**Background**
A purchasing body for several water boards needs a radio-controlled electric rubber track chassis for work on dikes and canal banks. Each board fits its own platform with mowing or survey gear. The chassis therefore comes as two separate crawler modules, left and right, which the platform joins.

**Goals**
- Carry 300 kg on the pair.
- Drive at 2.5 to 3.5 km/h.
- Laden, climb 18° continuously and 30° for short stretches, and turn on the spot on level ground.
- Stay parked, laden, on 30° without power.
- Press on turf with a mean of no more than 25 kPa, laden.
- Run at least 45 minutes at full continuous power per charge.
- Let one person change a battery, of 25 kg at most.
- Let a track be changed from the outside, with the platform in place.

**Constraints**
- 100 pairs a year.
- The pair, joined: at most 2.0 m long, 1.3 m wide and 0.85 m high, and 400 kg without payload.
- The platform holds the track centres 824 mm apart. It bolts to each module with twelve M10 screws, at 629 and 679 mm either way from mid-length. Across, they lie 88 mm outward, 16 mm inward and 88 mm inward of the track's centre. This face is at most 420 mm above ground.
- 48 V supply, 3 kW of motor power for the pair.
- Outdoor use in rain and mud; electrical enclosures to IP55 (IEC 60529).
- An emergency stop on each module (ISO 13850) halts both. Nothing restarts before a reset.
- The maker is a mid-sized machinery builder with sheet metal, welding, machining, coating and assembly shops. Its regular suppliers cover castings, forgings, gears, plastics, rubber, foam, electronics and heat treatment.

The designer's answer:

**What the slopes and turns ask**

I size the drive for 340 kg plus the 300 kg payload. The drawn pieces come to about 345 kg, which adds under 1% to the loads. That is 6.28 kN, or 3.14 kN on each module.

A bought track, 180 wide with a 72 pitch, on a nine-tooth sprocket moves 648 mm per turn, so the pitch radius is 103 mm. With 5% rolling resistance, 30° needs 3.14 kN × 0.543 × 0.103 m = 176 N m at each sprocket. For a turn on the spot I take a ground contact of 940 mm and a friction of 0.8. The scrubbing force is 0.8 × 6.28 × 0.94 / 4 / 0.824 = 1.43 kN per track, and with rolling that makes 164 N m.

The same contact length gives 6.28 kN / (2 × 0.94 × 0.18 m²) = 18.6 kPa on turf.

**Where the motor goes**

A motor across the module is out: a 1.5 kW servo motor is 255 long without its gearbox, and the module is 220 wide. It has to lie lengthwise, with a right-angle gearbox.

The gearbox could sit straight on the sprocket shaft. Its feet would then hang 62 mm above the ground beside the track, in the mud. I put gearbox and motor in a cabinet on the deck and bring the power down by a duplex 10B chain outside the hood, under a guard.

The motor gives 4.8 N m at 3000 rpm. A 40:1 worm box at 76% makes that 146 N m, within its 165. Through a 16:15 chain, 133 N m reach the sprocket at 80 rpm, which is 3.1 km/h. The drive allows twice that for seconds. From rest the worm manages only 48%, so I let the motor give 12 N m there, which leaves 210 N m against the 176 needed. The worm wastes a quarter of the power, but it turns the corner in one compact box.

At peak the chain pulls 292 N m / 0.0407 m = 7.2 kN, against 44.5 kN breaking load. It runs 71 mm outside the outer flange bearing. The 30 mm C45 shaft sees about 500 N m there, or 190 MPa in bending. That bearing carries about 12 kN at peak, over its static rating of 11.3 kN, so the peak must come down to 240 N m at the sprocket or a larger unit go in. At rated torque it is 6 kN, good for some 7,000 hours.

The gearbox output stands only 47 mm above the deck, so its feet sit in a welded tub below it, 35 mm clear of the treads. The gearbox is screwed to a slide that moves 15 mm forward. That lengthens the 369 mm centre distance by 10.6 mm and takes up 2.9% of chain wear.

**Inside the track loop**

The backbone is a 60 × 120 box of 3 mm S235, made of two bent channels welded toe to toe. If a module bridges a hollow on its end wheels, the middle carries 3.14 kN × 0.94 / 4 = 740 N m. At a bearing hole that is about 30 MPa.

Six rigid stations carry two 140 mm polyethylene wheels each. Sprung bogies would ride better, but at walking pace I prefer fewer joints in the mud. Each live axle runs in two sealed 6004 bearings inside a turned housing, welded through the beam. The wheels' rims reach in to about 3 mm from the track's guide lugs and take the side force of a turn. The wheels are turned from rod, since 30 mm of solid polyethylene would sink and void in a mould.

The idler's axle slides in open forks. Reversing at peak puts both strands on it: 2 × 266 / 0.103 = 5.2 kN. Two M20 clamp screws at 150 N m hold about 11 kN at a friction of 0.15, and two M12 jack screws stand behind them. The side plates' slots allow 120 mm, but the forks hold the axle over only about 80 of it: 41 mm behind the working position, for taking the track off, and 40 mm ahead, for stretch.

**A hood that opens on one side**

The beam lies inside an endless track and the deck outside it, so the connection has to leave sideways. Five bent saddles pass over the wheels to both side plates. They would also have to take the chain's pull, so just behind the gearbox I add a 12 × 40 tie through the beam, with the hood standing on its ends. The pull acts high up, so it also tips the hood: about the saddles' middle, (5.1 × 400 + 5.0 × 256) / 532 = 6.2 kN presses on the tie. The chain runs 131 mm from the module's middle and the hood's seats stand at 100, so the outer end takes 6.2 × 231 / 200 = 7.2 kN. At 58 mm from the fork that is 7.2 kN × 58 / 3200 mm³ = 130 MPa in the tie.

A fully welded hood would be stiffer, but the track couldn't come off. I weld deck, tub and inner plate together and screw on the outer plate. It also takes up the width tolerance. It has vent slots, chevrons and a small window as well.

At 200 modules a year, laser cutting and bending suit nearly all the steelwork, so shapes stay flat or simply folded, with tapped plates where a thread needs depth. Shafts, hubs and housings are turned. Steelwork is powder coated after welding.

**Power, heat and stopping**

Each module has a 48 V, 40 Ah lithium pack in a box that hooks into two keyholes in the deck. With two screws out it slides 25 mm forward and lifts off by its handles. Leads of 16 mm² run through sealed plugs, a slow 60 A fuse and a contactor to the servo drive. A 300 W resistor is there for what a full pack can't take on the way down. An 18° descent returns 0.7 kW at each sprocket, so the resistor's duty is to be worked out.

About 700 W is lost in worm, motor, drive and controls at rated load. A 120 m³/h filter fan carries 40 W per kelvin, so the air warms by about 18 K. The electrics sit on one aluminium plate that comes out through the door. One crossed link cable behind the cabinets carries CAN and the stop loops.

**Building and servicing**

The order is beam, wheels, sprocket and idler, then saddles. The welded hood goes on from the inner side, the track is levered on from the outer side, and fenders and outer plate follow. Then come gearbox, motor, cabinet, chain, guard, electrics and battery.

To change a track, battery, guard, chain and lower chain sprocket come off before the outer plate. Two of the plate's deck screws are reached through the cabinet door.

**Check against the brief**

- Payload 300 kg: the beam holds, at 30 MPa against a yield of 235 MPa; drive, deck, saddles and axles are to be proved by a load test, and the fatigue of drive shaft and tie worked out first.
- Speed: met, 3.1 km/h within 2.5 to 3.5.
- Climbing: met on torque for 21° continuous, against 18°. For short stretches of 30° the motor has the torque, but the gearbox then gives 194 N m against its rated 165, which its maker must confirm, or a larger box must go in. Grip on wet grass is to be tested.
- Turn on the spot: the motor has the 164 N m for seconds at a time; the gearbox then gives 180 N m, also to be confirmed.
- Parking on 30°: met on torque. The 8 N m motor brake gives 300 N m at the sprocket against 162. It sits ahead of the chain, so a broken chain frees that track. A second brake, on the drive shaft, would hang in the mud that I keep the gearbox out of. Parked, the chain pulls 162 N m / 0.0382 m = 4.2 kN at its 15-tooth sprocket, a tenth of its breaking load, but the hazard stays open: a lock on the track sprocket itself must be added before release. The manual must have the chain checked for wear and keep people from below the machine on a slope.
- Ground pressure: met, 18.6 kPa as a mean, of 25 allowed.
- Running time: met with a new pack, 40 Ah / 37 A = 65 minutes against 45. The 45 take 28 Ah, which the pack's maker must confirm for an aged, cold one.
- Battery change: met on mass, about 17 kg of 25. The platform must leave the battery free from above and 25 mm ahead of it, and its plug is pulled from behind the cabinet.
- Track change: missed in part. The track comes off outward with the platform on, if that leaves the deck screws at both ends free. But the idler's inner clamp screw and jack screw have to be turned from between the modules. A tensioner worked wholly from the outer side would mean a new idler axle and new forks, so I ask the buyer whether reaching in between the modules will do.
- Size: met, 1.80 m long, 1.17 m wide over the guard screws, 0.745 m high, against 2.0, 1.3 and 0.85.
- Mass: met by the sum of the drawn pieces, about 345 kg of 400; to be weighed.
- Platform face: met, 365 mm high of 420, with the twelve holes as given.
- 48 V and 3 kW: met, 2 × 1.5 kW at 48 V.
- IP55: met at the plugs by their rating. They hang outside, where open SB50 plugs would miss it, so I take connectors sealed to IP65, both joined and capped, at a higher price. The charging plug and the spare outlet wear their caps. The cabinet is to be tested, since it relies on sealant and foam. The battery box drains, but the pack in it is sealed to IP65; its screw terminals need sealed covers, which aren't in the model yet.
- Emergency stop: each button opens both modules' stop loops, and each module needs its reset. A welded contact in a plain contactor could go unnoticed, so this one has a mirror contact, which the interlock board checks before it accepts a reset. The stop circuit as a whole is to be assessed.

Other weak spots remain. The hood's front corner stands 5 mm ahead of the track at the idler, so it meets a 100 mm kerb first; both side plates must be cut back there by about 15 mm. The chain loads the gearbox output 33 mm outside its face, which its maker must confirm. It also pulls 140 mm to one side of the slide's four screws, whose grip is about used up at peak torque, so they must grow from M8 to M10; that is to be tested.

The model that follows doesn't have a tensioner worked from the outer side; that waits for the buyer's answer.

design.py (build123d, millimetres) builds the pieces and their assembly, and ends with product, the parts list, where each made piece names the folder of its shop programs. Its other words: bodies: what moves as one, the first standing still; joins: how the copies of a body hold; joints: a tree, each at 0 in the pose drawn; loose: taken away before the rest moves; stops: copies that meet at the end of a range; couples: gears, screws, belts and cables; rolls: how it runs on the floor; cables: drawn only; order: each copy with the way it comes from, and how far; show: about six seconds of the product at work; along: threaded on before the wire is fixed; carries: the load of its use; yearly: how many are made in a year; spec: the ratings, loads, sizes and flows of such a product; drives: what moves each axis; tools: tool points with their payload; tolerances: datums, sizes and fits that matter, by piece. Part 1 of 4:

FILE: design.py
"""Rubber track robot chassis: two crawler modules, a left and a right hand, that the buyer's platform joins."""
import math

from build123d import *


# A module's coordinates: x toward the idler, v from its middle plane toward its outer side, z from the floor.
NEAR, FAR = -1, 1
SIDES = (NEAR, FAR)
GAUGE = 824
LENGTH, WIDTH, DECK_Z = 1800, 220, 365
HALF = WIDTH / 2
CLEAR = {3: 3.4, 4: 4.5, 5: 5.5, 6: 6.6, 8: 9, 10: 11, 12: 13}  # clearance holes, ISO 273
PITCH = {4: 0.7, 5: 0.8, 6: 1, 8: 1.25, 10: 1.5, 12: 1.75, 20: 2.5}  # coarse threads, ISO 261
LEAD_IN = 0.5
CLINCH = {4: (5.4, 7.9, 2), 5: (6.4, 8.7, 2), 6: (8.7, 11, 4)}  # self-clinching nuts: hole, body, height
BLIND_NUT_L, BLIND_NUT_THREAD = 10, 7  # the M4 one with a closed end
HEAVY_T = 12  # plate that carries the chain's pull or an M10 thread

# Track, 180 x 72 x 47; a forged steel core crosses it between each two holes and carries a pair of guide lugs
TRACK_W, TRACK_PITCH, TRACK_LINKS = 180, 72, 47
BELT_T, CORD, TRACK_GIVE = 16, 10, 0.3  # the steel cords lie CORD from the inner face, which gives under the wheels
TREADS, TREAD_H, TREAD_ROOT, TREAD_TIP, TREAD_FIRST = 55, 14, 38, 22, 60
GUIDE_H, GUIDE_GAP, GUIDE_W, GUIDE_L, TOOTH_HOLE = 22, 24, 18, 28, 36  # guide lugs and sprocket holes

# Road wheels
STATIONS, WHEEL_PITCH, WHEEL_FIRST = 6, 188, -500
WHEEL_D, WHEEL_W, WHEEL_V, WHEEL_EDGE = 140, 30, 58, 3
WHEEL_BORE, WHEEL_RECESS, WHEEL_RECESS_H = 19, 44, 4
RIM_V, RIM_BORE = 33, 104  # the rims reach in to flank the guide lugs, and take the side force of a turn
WHEEL_Z = TREAD_H + BELT_T + WHEEL_D / 2
WHEEL_XS = [WHEEL_FIRST + k * WHEEL_PITCH for k in range(STATIONS)]
WHEEL_BEARING = (20, 42, 12)  # 6004-2RS: bore, outside, width
HOUSING_D, HOUSING_BORE, HOUSING_L = 50, 36, 112
SEAT_DEPTH = WHEEL_BEARING[2] + 0.15  # so that no tolerance loads the two bearings against each other
AXLE_D, AXLE_PRESS, BEARING_PRESS, BEARING_SLIDE = 25, 0.1, 0.02, 0.02  # the ring that turns is pressed, the other slides
WHEEL_SHIM = (28, 20.1, WHEEL_V - HOUSING_L / 2)  # DIN 988, between a wheel and its bearing's inner ring
AXLE_END = WHEEL_V + WHEEL_W - WHEEL_RECESS_H
END_THREAD = 18  # depth of the tapped hole in a shaft's end

# Beam, saddles and forks
BEAM_W, BEAM_H, BEAM_T, BEAM_Z = 60, 120, 3, 60
BEAM_WEB, BEAM_ROOF, BEAM_SOLE = (-640, 555), (-593, 505), (WHEEL_XS[0] - 10, WHEEL_XS[-1] + 10)  # from and to
BEAM_X, BEAM_TOP = sum(BEAM_SOLE) / 2, BEAM_Z + BEAM_H
RAMP, RAMP_L = 12, 85  # beyond the end wheels the sole rises faster than the track's lugs
SADDLE_T, SADDLE_R, SADDLE_L, SADDLE_H, SADDLE_SCREWS, NUT_PLATE_W = 6, 8, 98, 44, 72, 26
FORK_T, FORK_HEAD, FORK_HOLE, FORK_FRONT, FORK_H, FORK_ROOT, FORK_GAP = 6, 112, 46, 698, 74, 45, 8
FORK_V, DRIVE_FORK_V = BEAM_W / 2 + FORK_T, BEAM_W / 2 + HEAVY_T
DOUBLER_L, DOUBLER_H = 94, 24
TIE_X, TIE_TOP, TIE_H, HOOD_SEAT, HOOD_SEAT_X = -587, 165, 40, (28, 40), -595
SHOE_L, SHOE_TOP, SHOE_BASE, SHOE_FOOT, SHOE_SCREWS, SHOE_SLEEVE, SHOE_RECESS = 120, 60, 48, 16, 26, 8, 13

# Side plates and deck
PLATE_T, INNER_PLATE_T, NOSE_R, NOSE_Z = 4, 3, 160, 193
INNER = HALF - PLATE_T
NOSE_X, NOSE_CZ = LENGTH / 2 - NOSE_R, DECK_Z - NOSE_R
NOTCH_Z, NOTCH_R = 198, 12
LOBES, LOBE_PITCH, LOBE_FIRST, LOBE_W, LOBE_Z, LOBE_R = 5, 202, -459, 100, 140, 8
LOBE_XS = [LOBE_FIRST + k * LOBE_PITCH for k in range(LOBES)]
LOBE_BOLTS, LOBE_BOLT_Z = 69, 156
CHEEK_Z, CHEEK_R, CHEEK_END_R = 76, 45, 20
IDLER_CHEEK, DRIVE_CHEEK = (554, 766), (-803, -580)
VENT_XS, VENT_Z, VENT_L, VENT_W, VENT_PITCH = (9, 446), 313, 176, 9, 18
CHEVRON_X, CHEVRON_Z, CHEVRON_PITCH, CHEVRON_W, CHEVRON_UP, CHEVRON_DROP = 598, 246, 35, 10, 60, 34
SLOT_X, SLOT_L, SLOT_W = 667, 142, 22
WINDOW = (-480, 333, -320, 355)
PIN_HOLES, INNER_PIN_HOLE, PIN_HOLE_D = ((-85, 352), (106, 347)), (16, 353), 4.5
SHAFT_HOLE = 42
DECK_L = 1476
MOUNT_XS, MOUNT_VS, SMALL_MOUNT_X, SMALL_MOUNT_VS = (629, 679), (88, -16, -88), 713, (78, -8)
DECK_TAB_XS, DECK_TAB, DECK_TAB_T = (-SMALL_MOUNT_X, -50, 110, 280, 440, SMALL_MOUNT_X), (24, 38), 8
FENDER_T, FENDER_ARC, FENDER_BOLTS, FENDER_BOLT_R = 2, (-4, 41), (2, 34), 146
TAB_T, TAB_R = HEAVY_T, 131

# Sprocket, idler and tensioner
SPROCKET_X, SPROCKET_Z, SPROCKET_TEETH = -713, 148, 9
SPROCKET_R = SPROCKET_TEETH * TRACK_PITCH / 2 / math.pi - CORD
TOOTH_H, TOOTH_ROOT, TOOTH_TIP, TOOTH_R = 17, 31, 16, 5
SPROCKET_T, SPROCKET_HOLE, SPROCKET_HOLE_PCD, SPROCKET_PLAY = 15, 22, 140, 0.3
IDLER_X, IDLER_Z, IDLER_D = 648, 157, 193
DISC_T, RING_T = 20, 4
HUB_PILOT, HUB_FLANGE, HUB_FLANGE_T, HUB_PCD, HUB_SCREWS, HUB_PLAY = 70, 112, 10, 92, 6, 0.1
HUB_L, HUB_NECK = 56, 50
HUB_SLEEVE = 12  # the idler's screws clamp through steel sleeves, since the polyethylene creeps
DISC_HOLE = HUB_SLEEVE + 0.1
IDLER_HUB_L, IDLER_HUB_BORE, IDLER_BEARING = 52, 48, (30, 55, 13)  # 6006-2RS
SHAFT_D, OUTPUT_D, SHAFT_PLAY, COLLAR_D = 30, 28, 0.02, 36
SPACER_D, SPACER_L, END_WASHER_T, END_GAP = 38, 16, 6.5, 0.5  # a shaft ends short of its hub, so that the washer clamps
KEY_W, KEY_H, KEY_DEPTH, HUB_KEY_DEPTH, LONG_KEY, SHORT_KEY = 8, 7, 4, 3.3, 56, 36  # DIN 6885 A; two opposite ones in each chain sprocket
CLIP_T, CLIP_GROOVE_D, CLIP_GROOVE_W = 1.5, 28.6, 1.6  # DIN 471 30 x 1.5
CLAMP_D, CLAMP_THREAD = 20, 24  # tightened to 150 N m
CUP_D, CUP_L, CUP_FLOOR = 50, 10, 4  # it spreads the clamp's force over both edges of the slot
JACK_V, JACK_D, JACK_L, JACK_NUT_H, JACK_LUG_X, JACK_LUG_H, JACK_LUG_EDGE = 58, 12, 180, 10.8, 514, 34, 17
UCF_SIDE, UCF_BOLTS, UCF_FLANGE, UCF_HUB, UCF_MIDDLE, UCF_RING = 108, 83, 14, 31, 18, 38.1  # UCF206
RING_END_V = HUB_L / 2 + SPACER_L + UCF_RING

# Chain drive
CHAIN_PITCH, CHAIN_ROLLER, CHAIN_ROWS, CHAIN_LINKS, CHAIN_ANGLE = 15.875, 10.16, 16.59, 62, 45.7  # ISO 606 10B-2
DRIVEN_TEETH, DRIVER_TEETH, CHAIN_C = 15, 16, 369
CHAIN_TOOTH_T, CHAIN_HUB_L, CHAIN_HUB_D, CHAIN_SEAT_V = 9, 38, 56, 118.5
SHAFT_END_V = CHAIN_SEAT_V + CHAIN_HUB_L - END_GAP


def along_chain(distance, angle):
    a = math.radians(angle)
    return SPROCKET_X + distance * math.cos(a), SPROCKET_Z + distance * math.sin(a)


OUTPUT_X, OUTPUT_Z = along_chain(CHAIN_C, CHAIN_ANGLE)

# Chain guard
GUARD_C, GUARD_R, GUARD_H, GUARD_T, GUARD_GAP, GUARD_ANGLE = 378, 60, 57, 1.5, 2, 45
GUARD_SCREWS = ((116, 10), (212, 10), (291, 8))  # distance from the drive shaft, thread
GUARD_POSTS = [along_chain(distance, GUARD_ANGLE) for distance, _ in GUARD_SCREWS]
POST_D, POST_L, POST_SPIGOT = 18, GUARD_H - GUARD_T, 8

# Worm gearbox NMRV075 and 110 frame servo motor
WORM_RATIO, WORM_CENTRES, BOX_V = 40, 75, 38
BOX_L, BOX_W, BOX_FOOT, BOX_TOP, BOX_FLANGE, FOOT_T, FOOT_HOLES = 172, 112, 86, 119, 112.5, 10, (120, 90)
BOX_HOLLOW, BOX_SLEEVE, BOX_BOSS = 120, 45, 95  # the hollow shaft's length and outside, and the boss round it
BOX_WAIST = (156, 104)  # the case's ribs and covers
MOTOR_SIDE, MOTOR_L, MOTOR_PILOT, MOTOR_PCD, MOTOR_SHAFT, MOTOR_FLANGE = 110, 255, 95, 130, 19, 12  # the 110 frame's flange
MOTOR_X, MOTOR_Z = OUTPUT_X + BOX_FLANGE, OUTPUT_Z + WORM_CENTRES
MOTOR_PLUGS = ((200, 0, 28), (232, 28, 16), (232, -28, 16))  # power, encoder, brake: from the flange, across, diameter

# The gearbox stands on a slide, in a closed tub under the deck; x is counted from the output shaft
TAKE_UP, LET_OUT = 15, 2  # the slide's travel from a taut new chain: enough for 2.9% of wear
SLIDE, SLIDE_T, SLIDE_SCREWS = (-BOX_L / 2, -52, 140, BOX_V + BOX_W / 2 + 2), 8, ((-60, -38), (30, -38), (124, -38), (124, 80))
SLIDE_Z = OUTPUT_Z - BOX_FOOT - SLIDE_T
WELL = (SLIDE[0] - LET_OUT - 2, SLIDE[1] - 2, SLIDE[2] + TAKE_UP + 2, SLIDE[3] + 2)
TRAY_T, TUB_T, TUB_END_T, TUB_H = 8, 3, 6, DECK_Z - PLATE_T - SLIDE_Z
LUG_X, LUG_W, LUG_EDGE, LUG_SCREW_Z, LUG_SCREW_L = 100, 40, 14, DECK_Z + 15, 65
SHAFT_PAD, SHAFT_PAD_T, WINDOW_PAD_T, WINDOW_PAD_LAP = (-505, DECK_Z, -386, 456), 12, 7, 5

# Cabinet
CAB_X0, CAB_X1, CAB_H, SHELL_T, FRONT_T = -558, 190, 380, 1.5, 4
CAB_X, CAB_L, CAB_TOP = (CAB_X0 + CAB_X1) / 2, CAB_X1 - CAB_X0, DECK_Z + CAB_H
PANEL_T = 2
PANEL_V = PANEL_T - HALF
SHELL_V0, SHELL_V1, SHELL_LIP = PANEL_V, HALF - FRONT_T, 26
SHELL_CORNER, SHELL_SLIT = 6, 0.7  # the closed rear corners' height, and the shell's reliefs and seams, which are TIG welded shut and dressed
FOOT_LIP, FOOT_OUT, FOOT_V = 22, 13, 68
DOOR_X0, DOOR_X1, DOOR_Z0, DOOR_Z1, DOOR_STEP_X, DOOR_STEP_Z = -528, 170, 385, 734, -351, 500
DOOR_T, DOOR_GAP, DOOR_RELIEF, DOOR_NOTCH = 1.5, 2.5, 7, 20
REBATE_LAP, REBATE_W, REBATE_BY_HINGES, GASKET_T = 6, 12, 8.5, 3.5
RIB_W, RIB_H, RIB_END, RIB_ZS, RIB_LS, LATCH_RIB_X = 30, 20, 130, (418, 700), (420, 620), 95  # they spread the one latch's pull round the gasket
HINGE, HINGE_T, HINGE_HOLES, HINGE_ZS = 40, 5, 25, (535, 701)
HINGE_X = DOOR_X0 + DOOR_GAP / 2
LATCH_X, LATCH_Z, LATCH_W, LATCH_L, LATCH_BARREL, LATCH_PEG, LATCH_DROP = 127, 576, 27, 71, 19, 12, 35
BACK_SCREW_XS, BACK_SCREW_ZS = (CAB_X0 + 13, CAB_X1 - 13), (DECK_Z + 14, CAB_TOP - 14)
FRONT_NOTCH = (-424, -394, 382)  # from, to, top
HANG_V, HANG_Z, HANG_HOLE = 96, 730, 5  # the coater's hanging hole, plugged afterwards
STOP_AT, BUTTON_AT, RESET_AT, AERIAL_AT = (0, 712), (55, 712), (-55, 712), (-30, 430)  # v and z on the drive end's wall
STOP_HOLE, BUTTON_HOLE, AERIAL_HOLE, GLAND_HOLE = 22.3, 19.2, 12.2, 12.2  # IEC 60947-5-1 D22, M19, M12, M12
STOP_DEPTH, LINK_AT = 43, (-400, 505)
VENT_CUT, VENT_BEZEL, FAN_DEPTH = 177, 204, 65
FAN_AT, OUTLET_Z = (-110, 481), 585  # air comes in through the back panel, passes drive, motor and gearbox, and leaves at the drive end
CLIP_XS, CLIP_V = (-440, -280, -120, 20), 25  # cable clips under the roof

# Gear plate and what it carries: x, z, and the two screws' spacing along x and z. All lie in the door's opening, clear of the motor
GEAR_X0, GEAR_X1, GEAR_TOP, GEAR_T = -512, 150, 716, 6
GEAR_STEPS = ((-226, 545), (8, 575), (GEAR_X1, 445))  # the lower edge: up to x, at z
RAIL_XS, RAIL_Z, RAIL_HOLES = (-500, -215, 20), DECK_Z + CAB_H / 2, (30, 149)  # holes both ways from the middle, so that one rail serves both hands
RAIL_DEPTH, RAIL_LEG = 14, 22
GEAR_V = PANEL_V + RAIL_DEPTH + GEAR_T
FUSE, CONTACTOR, CONVERTER = (88, 480, 0, 48), (88, 560, 0, 70), (100, 664, 0, 72)
SERVO_DRIVE, CONTROLLER, RESISTOR = (-95, 646, 0, 124), (-412, 585, 144, 0), (-370, 684, 230, 0)
UNITS = (FUSE, CONTACTOR, CONVERTER, SERVO_DRIVE, RESISTOR)
BOARD_AT, BOARD_L, BOARD_W, BOARD_T, BOARD_HOLES, STANDOFF_L = (-278, 597), 100, 90, 1.6, (90, 80), 8
BOARD_R, BOARD_HOLE = 3, 3.2
BOARD_PLUGS = {"supply": (38, 26), "stop": (38, -4), "link": (16, -36), "reset": (-22, -36), "contactor": (-12, 36), "brake": (12, 36), "signal": (-38, 10)}

# Battery
BAT_X0, BAT_L, BAT_W, BAT_H, BAT_T, LID_T, LID_LIP = 226, 340, 260, 124, 1.5, 2, 20
BAT_X, BAT_TOP = BAT_X0 + BAT_L / 2, DECK_Z + BAT_H
LID_SCREWS, LID_SCREW_DOWN = (-144, 0, 144), 11
CELLS, CELLS_X, PAD_T, CRADLE_T, CRADLE_LAYERS = (260, 225, 110), 402, 6, 12, 3
LID_STRIP, LID_STRIP_X = (20, 200), 100  # narrow, so that a hand presses the lid home
BAT_FEET = [(CELLS_X - BAT_X + 100, v) for v in (-70, 70)]  # they lock in keyholes in the deck
FOOT_NECK, FOOT_HEAD, FOOT_HEAD_T, FOOT_PLAY, FOOT_SLIDE = 12, 22, 5, 0.4, 25
EAR_X, EAR_V, EAR_W, EAR_L, EAR_SHEET = 206, 96, 24, 30, 3
GLAND_V, GLAND_ZS = 117, (468, 445)
HANDLE_Z, HANDLE_SCREWS, HANDLE_LEGS, HANDLE_LIFT = 455, 70, 92, 70
GAUGE_X, GAUGE_CUT = 257, (22, 46)
TAG_AT, TAG = (440, 470), (25, 18, 1)
BREATHER_AT, BREATHER_D, BREATHER_HOLE = (299, 471), 26, 6
PLUG_L, PLUG_W, PLUG_T, PLUG_CAP_T = 48, 35, 20, 4  # sealed battery connector
SOCKET_X, SOCKET_Z, SOCKET_L, SOCKET_SCREWS, SOCKET_HOLE = 83, 415, 24, 26, 15
CHARGE_PLUG_AT, SPARE_PLUG_AT, CHARGE_PLUG_TILT = (172, 131, 418), (149, -129, 366), 50
RADIO_X, RADIO_L, RADIO_W, RADIO_BACK, RADIO_FRONT = 296, 125, 165, 26, 32

BOTTOM, TOP = (Align.CENTER, Align.CENTER, Align.MIN), (Align.CENTER, Align.CENTER, Align.MAX)
OUT, IN, UP, DOWN, FORE, AFT = (0, 1, 0), (0, -1, 0), (0, 0, 1), (0, 0, -1), (1, 0, 0), (-1, 0, 0)


# ---------------------------------------------------------------- shared features

def polar(radius, degrees, centre=(0, 0)):
    return centre[0] + radius * math.cos(math.radians(degrees)), centre[1] + radius * math.sin(math.radians(degrees))


def holes(d, places):
    """A sketch of round holes."""
    with BuildSketch(mode=Mode.PRIVATE) as pattern:
        with Locations(*places):
            Circle(d / 2)
    return pattern.sketch


def rounded(corners):
    """A sketch from corners (x, y) or (x, y, radius)."""
    with BuildSketch(mode=Mode.PRIVATE) as shape:
        with BuildLine():
            Polyline(*[c[:2] for c in corners], close=True)
        make_face()
        for c in corners:
            if len(c) == 3:
                fillet(shape.vertices().sort_by_distance((c[0], c[1], 0))[0], c[2])
    return shape.sketch


def window(x0, y0, x1, y1, r):
    return rounded([(x0, y0, r), (x1, y0, r), (x1, y1, r), (x0, y1, r)])


def turned(profile):
    """A round body about z from its half section, as (diameter, z)."""
    with BuildPart(mode=Mode.PRIVATE) as body:
        with BuildSketch(Plane.XZ):
            with BuildLine():
                Polyline(*[(d / 2, z) for d, z in profile], close=True)
            make_face()
        revolve(axis=Axis.Z)
    return body.part


def tapped_end(d, z, depth, inward=-1):
    """The half section of a blind tapped hole in an end face at z, from the drill's point to the mouth."""
    core, run_out = d - PITCH[d], 3 * PITCH[d]
    return [(across, z + inward * down) for across, down in ((0, depth + run_out + 0.3 * core), (core, depth + run_out), (core, depth), (d, depth), (d, LEAD_IN), (d + 2 * LEAD_IN, 0))]


def both_ends(half):
    """A half section that is the same toward both ends."""
    return half + [(d, -z) for d, z in reversed(half)]


def flange(root, outward, up, width, height, t, r, wing=0):
    """A flange bent square from a sheet's edge. root: the middle of the edge, on the outside; wing: its overhang at both ends."""
    with BuildPart(mode=Mode.PRIVATE) as bent:
        side = Plane(root, x_dir=outward, z_dir=Vector(outward).cross(Vector(up)))
        with BuildSketch(side):
            with Locations((0, r + t)):
                Circle(r + t)
                Circle(r, mode=Mode.SUBTRACT)
            Rectangle(r + t, r + t, align=Align.MIN, mode=Mode.INTERSECT)
            with Locations((r, r + t)):
                Rectangle(t, height - r - t, align=Align.MIN)
        extrude(amount=width / 2, both=True)
        if wing:
            with BuildSketch(side):
                with Locations((r, r + 2 * t)):
                    Rectangle(t, height - r - 2 * t, align=Align.MIN)
            extrude(amount=width / 2 + wing, both=True)
    return bent.part


def channel(length, width, height, t, r):
    """A U along x: its back lies on z = 0, its legs point up."""
    with BuildPart(mode=Mode.PRIVATE) as u:
        Box(length, width - 2 * (r + t), t, align=BOTTOM)
        for k in (-1, 1):
            add(flange((0, k * (width / 2 - r - t), 0), (0, k, 0), UP, length, height, t, r))
    return u.part


def drilling(d, mouth, way, depth):
    """What a drill takes out."""
    return Solid.make_cylinder(d / 2, depth, Plane(mouth, z_dir=way))


def keyway(length, shaft_d, z, side=1):
    """A closed DIN 6885 keyway on the +x or the -x side of a shaft along z."""
    with BuildPart(mode=Mode.PRIVATE) as slot:
        with BuildSketch(Plane((side * (shaft_d / 2 - KEY_DEPTH), 0, z), x_dir=(0, 0, 1), z_dir=(side, 0, 0))):
            SlotOverall(length, KEY_W)
        extrude(amount=KEY_H)
    return slot.part


def angle(length, leg, height, t, r):
    """An L along x: its leg lies on z = 0 toward +y, its upright stands on y = 0."""
    with BuildPart(mode=Mode.PRIVATE) as bent:
        with Locations((0, r + t, 0)):
            Box(length, leg - r - t, t, align=(Align.CENTER, Align.MIN, Align.MIN))
        add(flange((0, r + t, 0), IN, UP, length, height, t, r))
    return bent.part


def tangents(wheels):
    """For a loop that runs anticlockwise round wheels (x, y, r): the outward direction of each straight run, in degrees."""
    ways = []
    for a, b in zip(wheels, wheels[1:] + wheels[:1]):
        gap = math.dist(a[:2], b[:2])
        ways.append(math.degrees(math.atan2(b[1] - a[1], b[0] - a[0]) - math.acos((a[2] - b[2]) / gap)))
    return ways


def loop_length(wheels):
    ways = tangents(wheels)
    arcs = sum(math.radians((ways[k] - ways[k - 1]) % 360) * w[2] for k, w in enumerate(wheels))
    return arcs + sum(math.dist(polar(a[2], way, a), polar(b[2], way, b)) for a, b, way in zip(wheels, wheels[1:] + wheels[:1], ways))


def on_loop(wheels, distance):
    """The place at a distance along the loop, from where it meets the first wheel; its x points outward."""
    ways, distance = tangents(wheels), distance % loop_length(wheels)
    for k, (a, b) in enumerate(zip(wheels, wheels[1:] + wheels[:1])):
        arc = math.radians((ways[k] - ways[k - 1]) % 360) * a[2]
        if distance <= arc:
            way = ways[k - 1] + math.degrees(distance / a[2])
            return Location((*polar(a[2], way, a), 0), (0, 0, way))
        start, distance = polar(a[2], ways[k], a), distance - arc
        run = math.dist(start, polar(b[2], ways[k], b))
        if distance <= run + 1e-6:
            return Location((*polar(distance, ways[k] + 90, start), 0), (0, 0, ways[k]))
        distance -= run


def loop_face(wheels, more):
    """What the loop encloses, grown by more."""
    ways = tangents(wheels)
    with BuildSketch(mode=Mode.PRIVATE) as inside:
        with BuildLine():
            for k, (a, b) in enumerate(zip(wheels, wheels[1:] + wheels[:1])):
                CenterArc(a[:2], a[2] + more, ways[k - 1], (ways[k] - ways[k - 1]) % 360)
                Line(polar(a[2] + more, ways[k], a), polar(b[2] + more, ways[k], b))
        make_face()
    return inside.sketch


# The chain's pins and the track's holes set how the wheels stand: each angle is a keyway's, seen from -y.
def chain_radius(teeth):
    return CHAIN_PITCH / 2 / math.sin(math.pi / teeth)


CHAIN_LEAN = math.degrees(math.asin((chain_radius(DRIVEN_TEETH) - chain_radius(DRIVER_TEETH)) / CHAIN_C))
CHAIN_RUN = CHAIN_C * math.cos(math.radians(CHAIN_LEAN)) / CHAIN_PITCH  # pitches in a straight run
SHAFT_TURN = CHAIN_ANGLE + 90 - CHAIN_LEAN
OUTPUT_TURN = SHAFT_TURN - (math.ceil(CHAIN_RUN) - CHAIN_RUN) * 360 / DRIVER_TEETH
TRACK_WHEELS = [(SPROCKET_X, SPROCKET_Z, SPROCKET_R + CORD), *[(x, WHEEL_Z, WHEEL_D / 2 + CORD) for x in (WHEEL_XS[0], WHEEL_XS[-1])],
                (IDLER_X, IDLER_Z, IDLER_D / 2 + CORD)]
TOP_RUN = tangents(TRACK_WHEELS)[-1]
SHOE_X = LOBE_XS[LOBES // 2]
SHOE_H = SPROCKET_Z + (SPROCKET_R - (SHOE_X + SHOE_TOP / 2 - SPROCKET_X) * math.cos(math.radians(TOP_RUN))) / math.sin(math.radians(TOP_RUN)) - BEAM_TOP - SADDLE_T


# ---------------------------------------------------------------- undercarriage

def beam_channel():
    """A left and a right one are welded toe to toe; y is up. The webs run on past both flanges, and carry the forks."""
    bend, slope = 2 * BEAM_T, math.tan(math.radians(RAMP))
    low, high = bend - BEAM_H / 2, BEAM_H / 2 - bend
    ends = [[(sole + k * bend / slope - BEAM_X, low), (web - BEAM_X, abs(web - sole) * slope - BEAM_H / 2), (web - BEAM_X, high)] for k, sole, web in zip((-1, 1), BEAM_SOLE, BEAM_WEB)]
    with BuildPart(mode=Mode.PRIVATE) as beam:
        with BuildSketch():
            add(rounded(ends[1] + ends[0][::-1]))
            add(holes(HOUSING_D + 0.4, [(x - BEAM_X, WHEEL_Z - BEAM_Z - BEAM_H / 2) for x in WHEEL_XS]), mode=Mode.SUBTRACT)
            with Locations((TIE_X - BEAM_X, TIE_TOP - TIE_H / 2 - BEAM_Z - BEAM_H / 2)):
                Rectangle(HEAVY_T + 1, TIE_H + 1, mode=Mode.SUBTRACT)
        extrude(amount=BEAM_T)
        for (x0, x1), y, outward in ((BEAM_SOLE, low, IN), (BEAM_ROOF, high, OUT)):
            add(flange(((x0 + x1) / 2 - BEAM_X, y, 0), outward, UP, x1 - x0, BEAM_W / 2, BEAM_T, BEAM_T))
        for d, xs in ((10, saddle_screws()), (6, [SHOE_X + k * SHOE_SCREWS / 2 for k in (-1, 1)])):
            for x in xs:  # half a hole in each toe
                add(drilling(CLEAR[d] + 1, (x - BEAM_X, BEAM_H / 2, BEAM_W / 2), IN, BEAM_T), mode=Mode.SUBTRACT)
    return beam.part


def make_left_beam_channel():
    with BuildPart() as beam:
        add(beam_channel())
    return beam.part


def make_right_beam_channel():
    with BuildPart() as beam:
        add(mirror(beam_channel(), Plane.XZ, mode=Mode.PRIVATE))
    return beam.part


def make_beam_ramp():
    """Welded between the webs, where the sole ends."""
    with BuildPart() as ramp:
        with BuildSketch():
            Rectangle(RAMP_L, BEAM_W - 2 * BEAM_T, align=(Align.MIN, Align.CENTER))
        extrude(amount=BEAM_T)
    return ramp.part


def saddle_screws():
    return [x + k * SADDLE_SCREWS / 2 for x in LOBE_XS for k in (-1, 1)]


def make_nut_plate():
    """Welded inside the beam, under a saddle."""
    with BuildPart() as plate:
        with BuildSketch():
            RectangleRounded(SADDLE_L, NUT_PLATE_W, 4)
            with GridLocations(SADDLE_SCREWS, 0, 2, 1):
                Circle(10 / 2, mode=Mode.SUBTRACT)
        extrude(amount=HEAVY_T)
    return plate.part


def make_bearing_housing():
    """It is welded 14 inboard of its seats, whose sliding fit leaves room for the weld's pull."""
    seat, end, c = WHEEL_BEARING[1] + BEARING_SLIDE, HOUSING_L / 2, LEAD_IN
    with BuildPart() as housing:
        add(turned(both_ends([(HOUSING_BORE, end - SEAT_DEPTH), (seat, end - SEAT_DEPTH), (seat, end - c), (seat + 2 * c, end), (HOUSING_D - 2 * c, end), (HOUSING_D, end - c)])))
    return housing.part


def make_saddle():
    """Reaches over the road wheels from the beam to both side plates; z is down."""
    with BuildPart() as saddle:
        add(channel(SADDLE_L, 2 * INNER, SADDLE_H, SADDLE_T, SADDLE_R))
        for k in (-1, 1):
            add(drilling(10, (k * LOBE_BOLTS / 2, -INNER, BEAM_TOP + SADDLE_T - LOBE_BOLT_Z), OUT, 2 * INNER), mode=Mode.SUBTRACT)
        extrude(holes(6, [(k * SHOE_SCREWS / 2, 0) for k in (-1, 1)]), SADDLE_T, mode=Mode.SUBTRACT)
        extrude(holes(CLEAR[10], [(k * SADDLE_SCREWS / 2, 0) for k in (-1, 1)]), SADDLE_T, mode=Mode.SUBTRACT)
    return saddle.part


def make_saddle_doubler():
    """Welded inside a saddle's leg and tapped with it, for 12 of thread."""
    with BuildPart() as doubler:
        with BuildSketch():
            RectangleRounded(DOUBLER_L, DOUBLER_H, 4)
            with GridLocations(LOBE_BOLTS, 0, 2, 1):
                Circle(10 / 2, mode=Mode.SUBTRACT)
        extrude(amount=SADDLE_T)
    return doubler.part


def make_drive_tie():
    """Passes through the beam and both drive forks. The hood stands on its ends, so that the chain's pull doesn't go through the saddles."""
    with BuildPart() as tie:
        with BuildSketch():
            Rectangle(2 * INNER - 2, TIE_H)
        extrude(amount=HEAVY_T)
    return tie.part


def make_drive_fork():
    x0, x1, z0, z1 = SPROCKET_X - FORK_HEAD / 2, SPROCKET_X + FORK_HEAD / 2, SPROCKET_Z - FORK_HEAD / 2, SPROCKET_Z + FORK_HEAD / 2
    root, high = WHEEL_XS[0] - FORK_ROOT, BEAM_TOP - 2 * BEAM_T
    with BuildPart() as fork:
        with BuildSketch():
            add(rounded([(x0, z0, 15), (root, z0), (root, high), (x1, z1), (x0, z1, 15)]))
            add(holes(WHEEL_D + 2 * FORK_GAP, [(WHEEL_XS[0], WHEEL_Z)]), mode=Mode.SUBTRACT)
            with Locations((SPROCKET_X, SPROCKET_Z)):
                Circle(FORK_HOLE / 2, mode=Mode.SUBTRACT)
                with GridLocations(UCF_BOLTS, UCF_BOLTS, 2, 2):
                    Circle(10 / 2, mode=Mode.SUBTRACT)
            with Locations((TIE_X, TIE_TOP - TIE_H / 2 + 0.2)):  # the tie lies on the slot's floor
                Rectangle(HEAVY_T + 0.4, TIE_H + 0.4, mode=Mode.SUBTRACT)
        extrude(amount=HEAVY_T)
    return fork.part


def make_idler_fork():
    """Its tips stay inside the idler's rim when that is drawn right back."""
    z0, z1, root, high = IDLER_Z - FORK_H / 2, IDLER_Z + FORK_H / 2, WHEEL_XS[-1] + FORK_ROOT, BEAM_TOP - 2 * BEAM_T
    with BuildPart() as fork:
        with BuildSketch():
            add(rounded([(root, WHEEL_Z), (BEAM_WEB[1], WHEEL_Z), (SLOT_X - SLOT_L / 2, z0), (FORK_FRONT, z0, 12), (FORK_FRONT, z1, 12), (BEAM_WEB[1], z1), (root, high)]))
            add(holes(WHEEL_D + 2 * FORK_GAP, [(WHEEL_XS[-1], WHEEL_Z)]), mode=Mode.SUBTRACT)
            with Locations((FORK_FRONT, IDLER_Z)):  # open at the front, so that the idler slides in whole
                SlotCenterToCenter(2 * (FORK_FRONT - SLOT_X) + SLOT_L - SLOT_W, SHAFT_D + 0.4, mode=Mode.SUBTRACT)
        extrude(amount=FORK_T)
    return fork.part


def make_jack_lug():
    """Stands out from an idler fork; the origin lies on the jack screw."""
    with BuildPart() as lug:
        with BuildSketch():
            add(rounded([(FORK_V - JACK_V, -JACK_LUG_H / 2), (JACK_LUG_EDGE, -JACK_LUG_H / 2, 6), (JACK_LUG_EDGE, JACK_LUG_H / 2, 6), (FORK_V - JACK_V, JACK_LUG_H / 2)]))
            Circle(CLEAR[JACK_D] / 2 + 0.5, mode=Mode.SUBTRACT)
        extrude(amount=HEAVY_T)
    return lug.part


def make_slide_shoe():
    """Carries the track's top run; y is up."""
    with BuildPart() as shoe:
        with BuildSketch():
            add(rounded([(-SHOE_BASE / 2, 0), (SHOE_BASE / 2, 0), (SHOE_L / 2, SHOE_H - 14, 6), (SHOE_TOP / 2, SHOE_H, 30), (-SHOE_TOP / 2, SHOE_H, 30), (-SHOE_L / 2, SHOE_H - 14, 6)]))
        extrude(amount=DISC_T)
        for k in (-1, 1):
            add(drilling(SHOE_SLEEVE + 0.3, (k * SHOE_SCREWS / 2, 0, DISC_T / 2), OUT, SHOE_H), mode=Mode.SUBTRACT)
            add(drilling(SHOE_RECESS, (k * SHOE_SCREWS / 2, SHOE_FOOT, DISC_T / 2), OUT, SHOE_H), mode=Mode.SUBTRACT)
    return shoe.part


def make_wheel_axle():
    """The wheels' seats are knurled."""
    journal, width = WHEEL_BEARING[0] + BEARING_PRESS / 2, WHEEL_BEARING[2]
    face, seat, c = HOUSING_L / 2, WHEEL_BORE + AXLE_PRESS, LEAD_IN
    with BuildPart() as axle:
        add(turned(both_ends([*tapped_end(10, AXLE_END, END_THREAD), (seat - 2 * c, AXLE_END), (seat, AXLE_END - c),
                              (seat, face), (journal, face - 1), (journal, face - width), (AXLE_D, face - width)])))
    return axle.part


def make_road_wheel():
    """z = 0 is the inner face of its disc; the rim reaches in over the bearing housing."""
    rim, floor, e, c = RIM_V - WHEEL_V, WHEEL_W - WHEEL_RECESS_H, WHEEL_EDGE, LEAD_IN
    with BuildPart() as wheel:
        add(turned([(WHEEL_BORE + 2 * c, 0), (RIM_BORE, 0), (RIM_BORE, rim + e), (RIM_BORE + 2 * e, rim), (WHEEL_D - 2 * e, rim), (WHEEL_D, rim + e), (WHEEL_D, WHEEL_W - e),
                    (WHEEL_D - 2 * e, WHEEL_W), (WHEEL_RECESS, WHEEL_W), (WHEEL_RECESS, floor), (WHEEL_BORE, floor), (WHEEL_BORE, c)]))
    return wheel.part


def hub_screws():
    return [polar(HUB_PCD / 2, (k + 0.5) * 360 / HUB_SCREWS) for k in range(HUB_SCREWS)]


def hub_flange(disc_t):
    """The flange of both hubs, from its back to the pilot that centres the disc."""
    back, face, c = -disc_t / 2 - HUB_FLANGE_T, -disc_t / 2, LEAD_IN
    return [(HUB_FLANGE - 2 * c, back), (HUB_FLANGE, back + c), (HUB_FLANGE, face - c), (HUB_FLANGE - 2 * c, face), (HUB_PILOT - HUB_PLAY, face)]


def make_sprocket_hub():
    end, back, step, pilot, c = HUB_L / 2, -SPROCKET_T / 2 - HUB_FLANGE_T, SPROCKET_T / 2, HUB_PILOT - HUB_PLAY, LEAD_IN
    with BuildPart() as hub:
        add(turned([(SHAFT_D + 2 * c, -end), (HUB_NECK - 2 * c, -end), (HUB_NECK, c - end), (HUB_NECK, back), *hub_flange(SPROCKET_T), (pilot, step - c), (pilot - 2 * c, step), (HUB_NECK, step),
                    (HUB_NECK, end - c), (HUB_NECK - 2 * c, end), (SHAFT_D + 2 * c, end), (SHAFT_D, end - c), (SHAFT_D, c - end)]))
        extrude(holes(8, hub_screws()), end, both=True, mode=Mode.SUBTRACT)
        Box(SHAFT_D / 2 + HUB_KEY_DEPTH, KEY_W, HUB_L, align=(Align.MIN, Align.CENTER, Align.CENTER), mode=Mode.SUBTRACT)
    return hub.part


def make_idler_hub():
    seat, width = IDLER_BEARING[1] - BEARING_PRESS, IDLER_BEARING[2]
    end, back, pilot, c = IDLER_HUB_L / 2, -DISC_T / 2 - HUB_FLANGE_T, HUB_PILOT - HUB_PLAY, LEAD_IN
    with BuildPart() as hub:
        add(turned([(pilot - 2 * c, -end), (pilot, c - end), (pilot, back), *hub_flange(DISC_T), (pilot, end - c), (pilot - 2 * c, end),
                    *both_ends([(seat + 2 * c, end), (seat, end - c), (seat, end - width), (IDLER_HUB_BORE, end - width)])]))
        extrude(holes(8, hub_screws()), end, both=True, mode=Mode.SUBTRACT)
    return hub.part


def make_clamp_ring():
    with BuildPart() as ring:
        with BuildSketch():
            Circle(HUB_FLANGE / 2)
            Circle(HUB_PILOT / 2 + 0.25, mode=Mode.SUBTRACT)
            add(holes(CLEAR[8], hub_screws()), mode=Mode.SUBTRACT)
        extrude(amount=RING_T)
    return ring.part


def make_track_sprocket():
    foot = math.sqrt(SPROCKET_R ** 2 - (TOOTH_ROOT / 2) ** 2)
    with BuildPart() as sprocket:
        with BuildSketch() as outline:
            Circle(SPROCKET_R)
            with PolarLocations(0, SPROCKET_TEETH):
                Polygon((0, 0), (foot, -TOOTH_ROOT / 2), (SPROCKET_R + TOOTH_H, -TOOTH_TIP / 2), (SPROCKET_R + TOOTH_H, TOOTH_TIP / 2), (foot, TOOTH_ROOT / 2), align=None)
            fillet(outline.vertices(), TOOTH_R)
            Circle((HUB_PILOT + SPROCKET_PLAY) / 2, mode=Mode.SUBTRACT)
            add(holes(CLEAR[8], hub_screws()), mode=Mode.SUBTRACT)
            with PolarLocations(SPROCKET_HOLE_PCD / 2, SPROCKET_TEETH):
                Circle(SPROCKET_HOLE / 2, mode=Mode.SUBTRACT)
        extrude(amount=SPROCKET_T / 2, both=True)
    return sprocket.part


def make_idler_wheel():
    end, e, c = DISC_T / 2, WHEEL_EDGE, LEAD_IN
    with BuildPart() as wheel:
        add(turned(both_ends([(HUB_PILOT, end - c), (HUB_PILOT + 2 * c, end), (IDLER_D - 2 * e, end), (IDLER_D, end - e)])))
        extrude(holes(DISC_HOLE, hub_screws()), end, both=True, mode=Mode.SUBTRACT)
    return wheel.part


def shaft_end(d, z, inward):
    """An end of either shaft at z, from the tapped hole to the seat."""
    d, c = d - SHAFT_PLAY, LEAD_IN
    return [*tapped_end(8, z, END_THREAD, inward), (d - 2 * c, z), (d, z + inward * c)]


CHAIN_KEY_V = (CHAIN_SEAT_V + SHAFT_END_V) / 2
BOX_FACE, BOX_BACK = BOX_V + BOX_HOLLOW / 2, BOX_V - BOX_HOLLOW / 2


def make_drive_shaft():
    """z is the module's v. Its two end washers clamp bearing rings, spacers, hub and chain sprocket together."""
    with BuildPart() as shaft:
        add(turned([*shaft_end(SHAFT_D, END_GAP - RING_END_V, 1), *reversed(shaft_end(SHAFT_D, SHAFT_END_V, -1))]))
        add(keyway(LONG_KEY, SHAFT_D, 0), mode=Mode.SUBTRACT)
        for side in (1, -1):
            add(keyway(SHORT_KEY, SHAFT_D, CHAIN_KEY_V, side), mode=Mode.SUBTRACT)
    return shaft.part


def make_output_shaft():
    """z is the module's v; its tail fits the gearbox's 28 H8 hollow."""
    d = OUTPUT_D - SHAFT_PLAY
    with BuildPart() as shaft:
        add(turned([*shaft_end(OUTPUT_D, BOX_BACK + END_GAP, 1), (d, BOX_FACE), (COLLAR_D, BOX_FACE), (COLLAR_D, CHAIN_SEAT_V), (d, CHAIN_SEAT_V), *reversed(shaft_end(OUTPUT_D, SHAFT_END_V, -1))]))
        add(keyway(LONG_KEY, OUTPUT_D, BOX_V), mode=Mode.SUBTRACT)
        for side in (1, -1):
            add(keyway(SHORT_KEY, OUTPUT_D, CHAIN_KEY_V, side), mode=Mode.SUBTRACT)
    return shaft.part


def bush(outside, bore, length):
    c = LEAD_IN
    return turned([(bore + 2 * c, 0), (outside - 2 * c, 0), (outside, c), (outside, length - c), (outside - 2 * c, length), (bore + 2 * c, length), (bore, length - c), (bore, c)])


def make_hub_spacer():
    with BuildPart() as spacer:
        add(bush(SPACER_D, SHAFT_D + 0.2, SPACER_L))
    return spacer.part


def make_chain_spacer():
    with BuildPart() as spacer:
        add(bush(SPACER_D, SHAFT_D + 0.2, CHAIN_SEAT_V - RING_END_V))
    return spacer.part


def make_shaft_washer():
    """Holds a sprocket, or the gearbox, on a shaft's end; countersunk for ISO 10642 M8."""
    t, c = END_WASHER_T, LEAD_IN
    with BuildPart() as washer:
        add(turned([(CLEAR[8], 0), (COLLAR_D, 0), (COLLAR_D, t - c), (COLLAR_D - 2 * c, t), (2.24 * 8, t), (CLEAR[8], t - (2.24 * 8 - CLEAR[8]) / 2)]))
    return washer.part


def make_idler_axle():
    d, end, groove, c = SHAFT_D - SHAFT_PLAY, INNER - CUP_FLOOR, IDLER_HUB_L / 2, LEAD_IN
    with BuildPart() as axle:
        add(turned(both_ends([*tapped_end(CLAMP_D, end, CLAMP_THREAD), (d - 2 * c, end), (d, end - c),
                              (d, groove + CLIP_GROOVE_W), (CLIP_GROOVE_D, groove + CLIP_GROOVE_W), (CLIP_GROOVE_D, groove), (d, groove)])))
        for k in (-1, 1):
            add(drilling(JACK_D, (-SHAFT_D, 0, k * JACK_V), FORE, 2 * SHAFT_D), mode=Mode.SUBTRACT)
    return axle.part


def make_axle_cup():
    """Sits on an end of the idler's axle; z = 0 bears on the side plate."""
    bore, hole, c = SHAFT_D + 0.2, CLAMP_D + 1, LEAD_IN
    with BuildPart() as cup:
        add(turned([(hole, 0), (CUP_D - 2 * c, 0), (CUP_D, c), (CUP_D, CUP_L - c), (CUP_D - 2 * c, CUP_L), (bore + 2 * c, CUP_L), (bore, CUP_L - c), (bore, CUP_FLOOR), (hole, CUP_FLOOR)]))
    return cup.part


# ---------------------------------------------------------------- hood

def chevron():
    """Its upper arm ends square, its lower one level."""
    half = CHEVRON_W / 2 * math.sqrt(2)
    tip = [polar(CHEVRON_W / 2, way, polar(CHEVRON_UP, 45)) for way in (-45, 135)]
    return rounded([(-half, 0, 2), (CHEVRON_DROP - half, -CHEVRON_DROP, 2), (CHEVRON_DROP + half, -CHEVRON_DROP, 2), (half, 0), *[(*corner, 2) for corner in tip]])


def side_plate_outline():
    """What both side plates have; y is up. The deck lies in a notch in the top edge."""
    (d0, d1), (i0, i1), half = DRIVE_CHEEK, IDLER_CHEEK, LOBE_W / 2
    lobes = [c for x in LOBE_XS for c in ((x - half, NOTCH_Z, NOTCH_R), (x - half, LOBE_Z, LOBE_R), (x + half, LOBE_Z, LOBE_R), (x + half, NOTCH_Z, NOTCH_R))]
    with BuildSketch(mode=Mode.PRIVATE) as plate:
        with Locations((0, NOSE_CZ)):
            SlotOverall(LENGTH, 2 * NOSE_R)
        add(rounded([(-LENGTH, NOSE_Z), (d0, NOSE_Z, 4), (d0, CHEEK_Z, CHEEK_END_R), (d1, CHEEK_Z, CHEEK_R), (d1, NOTCH_Z, 4), *lobes, (i0, NOTCH_Z, 4), (i0, CHEEK_Z, CHEEK_R),
                     (i1, CHEEK_Z, CHEEK_END_R), (i1, NOSE_Z, 4), (LENGTH, NOSE_Z), (LENGTH, CAB_TOP), (-LENGTH, CAB_TOP)]), mode=Mode.INTERSECT)
        with Locations(*[(x, VENT_Z) for x in VENT_XS]):
            with GridLocations(0, VENT_PITCH, 1, 3):
                SlotOverall(VENT_L, VENT_W, mode=Mode.SUBTRACT)
        with Locations(*[(CHEVRON_X + k * CHEVRON_PITCH, CHEVRON_Z) for k in range(4)]):
            add(chevron(), mode=Mode.SUBTRACT)
        with Locations((0, DECK_Z)):
            Rectangle(DECK_L + 1, 2 * PLATE_T, mode=Mode.SUBTRACT)
        with Locations((SLOT_X, IDLER_Z)):
            SlotOverall(SLOT_L, SLOT_W, mode=Mode.SUBTRACT)
        add(holes(CLEAR[10], lobe_bolts() + fender_bolts()), mode=Mode.SUBTRACT)
    return plate.sketch


def lobe_bolts():
    return [(x + k * LOBE_BOLTS / 2, LOBE_BOLT_Z) for x in LOBE_XS for k in (-1, 1)]


def fender_bolts():
    return [(k * x, z) for k in (-1, 1) for x, z in (polar(FENDER_BOLT_R, a, (NOSE_X, NOSE_CZ)) for a in FENDER_BOLTS)]


def make_inner_side_plate():
    with BuildPart() as plate:
        with BuildSketch():
            add(side_plate_outline())
            add(holes(PIN_HOLE_D, [INNER_PIN_HOLE]), mode=Mode.SUBTRACT)
        extrude(amount=INNER_PLATE_T)
    return plate.part


def make_outer_side_plate():
    """It is only screwed on, and comes off for a change of track or wheels."""
    with BuildPart() as plate:
        with BuildSketch():
            add(side_plate_outline())
            add(window(*WINDOW, 2), mode=Mode.SUBTRACT)
            add(holes(PIN_HOLE_D, PIN_HOLES), mode=Mode.SUBTRACT)
            add(holes(POST_SPIGOT + 0.3, GUARD_POSTS), mode=Mode.SUBTRACT)
            add(holes(SHAFT_HOLE, [(SPROCKET_X, SPROCKET_Z)]), mode=Mode.SUBTRACT)
        extrude(amount=PLATE_T)
    return plate.part


def make_hood_seat():
    """Welded inside a side plate; it stands on the drive tie"""
    with BuildPart() as seat:
        with BuildSketch():
            RectangleRounded(*HOOD_SEAT, 3, align=(Align.CENTER, Align.MIN))
        extrude(amount=HEAVY_T)
    return seat.part


def deck_nuts():
    return cabinet_feet() + [(EAR_X, k * EAR_V) for k in (1, -1)]


def cabinet_feet():
    return [(x, k * FOOT_V) for x in (CAB_X0 - FOOT_OUT, CAB_X1 + FOOT_OUT) for k in (-1, 1)]


def deck_screws():
    return [(x, SMALL_MOUNT_VS[0]) for x in DECK_TAB_XS]


def deck(s):
    """y is the product's; the top lies on z = 0."""
    def on_deck(places):
        return [(x, s * v) for x, v in places]

    x0, v0, x1, v1 = WELL
    with BuildPart(mode=Mode.PRIVATE) as plate:
        with BuildSketch():
            Rectangle(DECK_L, WIDTH)
            with Locations((OUTPUT_X, 0)):
                add(rounded([(x0, s * v0, TUB_T), (x1 + TUB_END_T, s * v0), (x1 + TUB_END_T, s * v1), (x0, s * v1, TUB_T)]), mode=Mode.SUBTRACT)
            add(holes(CLEAR[10], on_deck((k * x, v) for k in (-1, 1) for x in MOUNT_XS for v in MOUNT_VS)), mode=Mode.SUBTRACT)
            add(holes(CLEAR[6], on_deck([(SMALL_MOUNT_X, SMALL_MOUNT_VS[1])])), mode=Mode.SUBTRACT)
            add(holes(CLINCH[6][0], on_deck(deck_nuts())), mode=Mode.SUBTRACT)
            with Locations(*on_deck((BAT_X + x + FOOT_SLIDE / 2, v) for x, v in BAT_FEET)):  # keyholes
                SlotCenterToCenter(FOOT_SLIDE + 2, FOOT_NECK + 1, mode=Mode.SUBTRACT)
                with Locations((FOOT_SLIDE / 2, 0)):
                    Circle(FOOT_HEAD / 2 + 1.5, mode=Mode.SUBTRACT)
        extrude(amount=-PLATE_T)
        with Locations(*on_deck(deck_screws())):
            CounterSinkHole(CLEAR[6] / 2, 2.24 * 6 / 2, counter_sink_angle=90)
    return plate.part


def make_near_deck():
    with BuildPart() as plate:
        add(deck(NEAR))
    return plate.part


def make_far_deck():
    with BuildPart() as plate:
        add(deck(FAR))
    return plate.part


def make_deck_tab():
    """Welded inside the outer plate, under the deck; y points inward."""
    with BuildPart() as tab:
        with BuildSketch():
            add(rounded([(-DECK_TAB[0] / 2, 0), (DECK_TAB[0] / 2, 0), (DECK_TAB[0] / 2, DECK_TAB[1], 6), (-DECK_TAB[0] / 2, DECK_TAB[1], 6)]))
            add(holes(6, [(0, INNER - SMALL_MOUNT_VS[0])]), mode=Mode.SUBTRACT)
        extrude(amount=DECK_TAB_T)
    return tab.part


def make_reducer_tray():
    """The tub's floor; y is the module's v."""
    x0, v0, x1, v1 = WELL
    with BuildPart() as tray:
        with BuildSketch():
            add(window(x0 - TUB_T, v0 - TUB_T, x1 + TUB_END_T, v1 + TUB_T, 2))
            add(holes(8, SLIDE_SCREWS), mode=Mode.SUBTRACT)
        extrude(amount=TRAY_T)
    return tray.part


def make_tub_wall():
    """One side of the tub and half of its rear; two are welded together, and all round to tray and deck. x is upright."""
    with BuildPart() as wall:
        add(angle(TUB_H, WELL[2] - WELL[0] + TUB_T + TUB_END_T, (WELL[3] - WELL[1]) / 2 + TUB_T, TUB_T, TUB_T))
    return wall.part


def make_tub_end():
    """Closes the tub at the front; its tongue holds the head of the screw that draws the chain taut. x is the module's v."""
    rim, tongue = DECK_Z - SLIDE_Z, LUG_SCREW_Z + LUG_EDGE - SLIDE_Z
    with BuildPart() as end:
        with BuildSketch():
            add(rounded([(WELL[1], 0), (WELL[3], 0), (WELL[3], rim), (BOX_V + LUG_W, rim), (BOX_V + LUG_EDGE, tongue, 10), (BOX_V - LUG_EDGE, tongue, 10), (BOX_V - LUG_W, rim), (WELL[1], rim)]))
            add(holes(CLEAR[10], [(BOX_V, LUG_SCREW_Z - SLIDE_Z)]), mode=Mode.SUBTRACT)
        extrude(amount=TUB_END_T)
    return end.part


def gearbox_slide(s):
    """Screwed under the gearbox on the bench; its slots take up the chain's wear. y is the product's; the underside lies on z = 0."""
    x0, v0, x1, v1 = SLIDE
    with BuildPart(mode=Mode.PRIVATE) as slide:
        with BuildSketch():
            with Locations(((x0 + x1) / 2, s * (v0 + v1) / 2)):
                RectangleRounded(x1 - x0, v1 - v0, 8)
            with Locations(*[(x - (TAKE_UP - LET_OUT) / 2, s * v) for x, v in SLIDE_SCREWS]):
                SlotCenterToCenter(TAKE_UP + LET_OUT, CLEAR[8], mode=Mode.SUBTRACT)
            with Locations((0, s * BOX_V)):
                RectangleRounded(FOOT_HOLES[0] - 36, FOOT_HOLES[1] - 6, 15, mode=Mode.SUBTRACT)
        extrude(amount=SLIDE_T)
        with Locations(*[Plane((x, s * (BOX_V + v), 0), z_dir=DOWN) for x, v in foot_screws()]):
            CounterSinkHole(CLEAR[10] / 2, 2.24 * 10 / 2, counter_sink_angle=90)
    return slide.part


def make_near_gearbox_slide():
    with BuildPart() as slide:
        add(gearbox_slide(NEAR))
    return slide.part


def make_far_gearbox_slide():
    with BuildPart() as slide:
        add(gearbox_slide(FAR))
    return slide.part

def make_chain_adjuster_lug():
    """Stands on the slide; x is down."""
    screw = LUG_SCREW_Z - SLIDE_Z - SLIDE_T
    with BuildPart() as lug:
        with BuildSketch():
            add(rounded([(0, -LUG_W / 2), (0, LUG_W / 2), (-screw - LUG_EDGE, LUG_EDGE, 8), (-screw - LUG_EDGE, -LUG_EDGE, 8)]))
            add(holes(10, [(-screw, 0)]), mode=Mode.SUBTRACT)
        extrude(amount=HEAVY_T)
    return lug.part


def nose_sector(r0, r1):
    with BuildSketch(mode=Mode.PRIVATE) as sector:
        Circle(r1)
        Circle(r0, mode=Mode.SUBTRACT)
        Polygon((0, 0), *[polar(2 * r1, a) for a in FENDER_ARC], align=None, mode=Mode.INTERSECT)
    return sector.sketch


def make_fender():
    with BuildPart() as fender:
        extrude(nose_sector(NOSE_R - FENDER_T, NOSE_R), INNER, both=True)
    return fender.part


def make_fender_tab():
    with BuildPart() as tab:
        with BuildSketch():
            add(nose_sector(TAB_R, NOSE_R - FENDER_T))
            add(holes(10, [polar(FENDER_BOLT_R, a) for a in FENDER_BOLTS]), mode=Mode.SUBTRACT)
        extrude(amount=TAB_T)
    return tab.part


def make_guard_face():
    """The origin lies on the drive shaft, x runs up the chain."""
    with BuildPart() as face:
        with BuildSketch():
            with Locations((GUARD_C / 2, 0)):
                SlotCenterToCenter(GUARD_C, 2 * GUARD_R)
            for distance, thread in GUARD_SCREWS:
                add(holes(CLEAR[thread], [(distance, 0)]), mode=Mode.SUBTRACT)
        extrude(amount=GUARD_T)
    return face.part


GUARD_RIM_H = GUARD_H - GUARD_T - GUARD_GAP


def make_guard_rim():
    with BuildPart() as rim:
        with BuildSketch():
            SlotCenterToCenter(GUARD_C, 2 * GUARD_R)
            SlotCenterToCenter(GUARD_C, 2 * (GUARD_R - GUARD_T), mode=Mode.SUBTRACT)
        extrude(amount=GUARD_RIM_H)
    return rim.part


def guard_post(thread):
    """Its spigot is plug welded into the side plate."""
    c = LEAD_IN
    return turned([(0, 1 - PLATE_T), (POST_SPIGOT - 2 * c, 1 - PLATE_T), (POST_SPIGOT, 1 + c - PLATE_T), (POST_SPIGOT, 0), (POST_D, 0), (POST_D, POST_L - c), (POST_D - 2 * c, POST_L),
                   *reversed(tapped_end(thread, POST_L, END_THREAD))])


def make_guard_post():
    with BuildPart() as post:
        add(guard_post(GUARD_SCREWS[0][1]))
    return post.part


def make_upper_guard_post():
    with BuildPart() as post:
        add(guard_post(GUARD_SCREWS[-1][1]))
    return post.part


def make_window_pad():
    """Fills the gap between the tub and the outer plate's window."""
    x0, z0, x1, z1 = WINDOW
    with BuildPart() as pad:
        with BuildSketch():
            add(window(x0 - WINDOW_PAD_LAP, z0 - WINDOW_PAD_LAP, x1 + WINDOW_PAD_LAP, z1 + WINDOW_PAD_LAP, 3))
        extrude(amount=WINDOW_PAD_T)
    return pad.part


def shaft_slot(width):
    """Room for the output shaft to move as the chain is tensioned."""
    half = width / 2
    return window(OUTPUT_X - LET_OUT - half, OUTPUT_Z - half, OUTPUT_X + TAKE_UP + half, OUTPUT_Z + half, half - 1)


def make_shaft_pad():
    """Glued inside the cabinet's front. The gearbox's boss presses on it all round the slot, wherever the slide stands."""
    with BuildPart() as pad:
        with BuildSketch():
            add(window(*SHAFT_PAD, 3))
            add(shaft_slot(BOX_SLEEVE + 3), mode=Mode.SUBTRACT)
        extrude(amount=SHAFT_PAD_T)
    return pad.part


# ---------------------------------------------------------------- cabinet

def cabinet_shell(s):
    """Top and ends in one sheet, in the module's coordinates."""
    t, bend, depth, middle = SHELL_T, 2 * SHELL_T, SHELL_V1 - SHELL_V0 - 2 * SHELL_T, (SHELL_V0 + SHELL_V1) / 2 + SHELL_T
    foot, lip, reach = FOOT_V + 12, CAB_H - SHELL_CORNER - SHELL_SLIT, t - SHELL_SLIT
    with BuildPart(mode=Mode.PRIVATE) as shell:
        with Locations((CAB_X, middle, CAB_TOP)):
            Box(CAB_L - 2 * bend, depth, t, align=TOP)
        add(flange((CAB_X, SHELL_V0 + bend, CAB_TOP), IN, DOWN, CAB_L - 2 * (SHELL_LIP + SHELL_SLIT), SHELL_LIP, t, t))
        for x, k in ((CAB_X0, -1), (CAB_X1, 1)):
            add(flange((x - k * bend, middle, CAB_TOP), (k, 0, 0), DOWN, depth, CAB_H - bend, t, t))
            add(flange((x, SHELL_V0 + bend, DECK_Z + lip / 2), IN, (-k, 0, 0), lip, SHELL_LIP, t, t))
            with BuildSketch(Plane.XZ.offset(-SHELL_V0)):  # the lip runs on to the top, and closes the corner
                add(rounded([(x - k * t, DECK_Z + lip + SHELL_SLIT), (x - k * bend, DECK_Z + lip + SHELL_SLIT), (x - k * bend, DECK_Z + lip),
                             (x - k * SHELL_LIP, DECK_Z + lip), (x - k * SHELL_LIP, CAB_TOP), (x - k * t, CAB_TOP, t)]))
            extrude(amount=t, dir=OUT)
            with Locations((x - k * (SHELL_LIP + bend) / 2, SHELL_V0 + bend - reach / 2, CAB_TOP)):  # top and end reach out to it
                Box(SHELL_LIP - bend, reach, t, align=TOP)
            add(flange((x - k * bend, SHELL_V0 + bend - reach / 2, CAB_TOP), (k, 0, 0), DOWN, reach, SHELL_CORNER, t, t))
            add(flange((x - k * t, 0, DECK_Z + bend), DOWN, (k, 0, 0), 2 * foot, FOOT_LIP + t, t, t))
            for v0, v1 in ((SHELL_V0 + bend, -foot - SHELL_SLIT), (foot + SHELL_SLIT, SHELL_V1)):  # beside the foot, the wall reaches the deck
                with Locations((x - k * t / 2, (v0 + v1) / 2, DECK_Z)):
                    Box(t, v1 - v0, bend, align=BOTTOM)
        for x, v in cabinet_feet():
            add(drilling(CLEAR[6] + 0.4, (x, v, DECK_Z), UP, t), mode=Mode.SUBTRACT)
        for x, z in back_screws():
            add(drilling(CLINCH[5][0], (x, SHELL_V0, z), OUT, t), mode=Mode.SUBTRACT)
        for d, place in [(STOP_HOLE, STOP_AT), (BUTTON_HOLE, BUTTON_AT), (BUTTON_HOLE, RESET_AT)] + [(AERIAL_HOLE, AERIAL_AT)] * (s == NEAR):
            add(drilling(d, (CAB_X0, *place), FORE, t), mode=Mode.SUBTRACT)
        add(drilling(HANG_HOLE, (CAB_X1, s * HANG_V, HANG_Z), AFT, t), mode=Mode.SUBTRACT)
        with Locations((CAB_X0 + t / 2, 0, OUTLET_Z)):
            Box(t, VENT_CUT, VENT_CUT, mode=Mode.SUBTRACT)
    return shell.part


def back_screws():
    return [(x, z) for x in BACK_SCREW_XS for z in BACK_SCREW_ZS]


def make_near_cabinet_shell():
    with BuildPart() as shell:
        add(mirror(cabinet_shell(NEAR), Plane.XZ, mode=Mode.PRIVATE))
    return shell.part
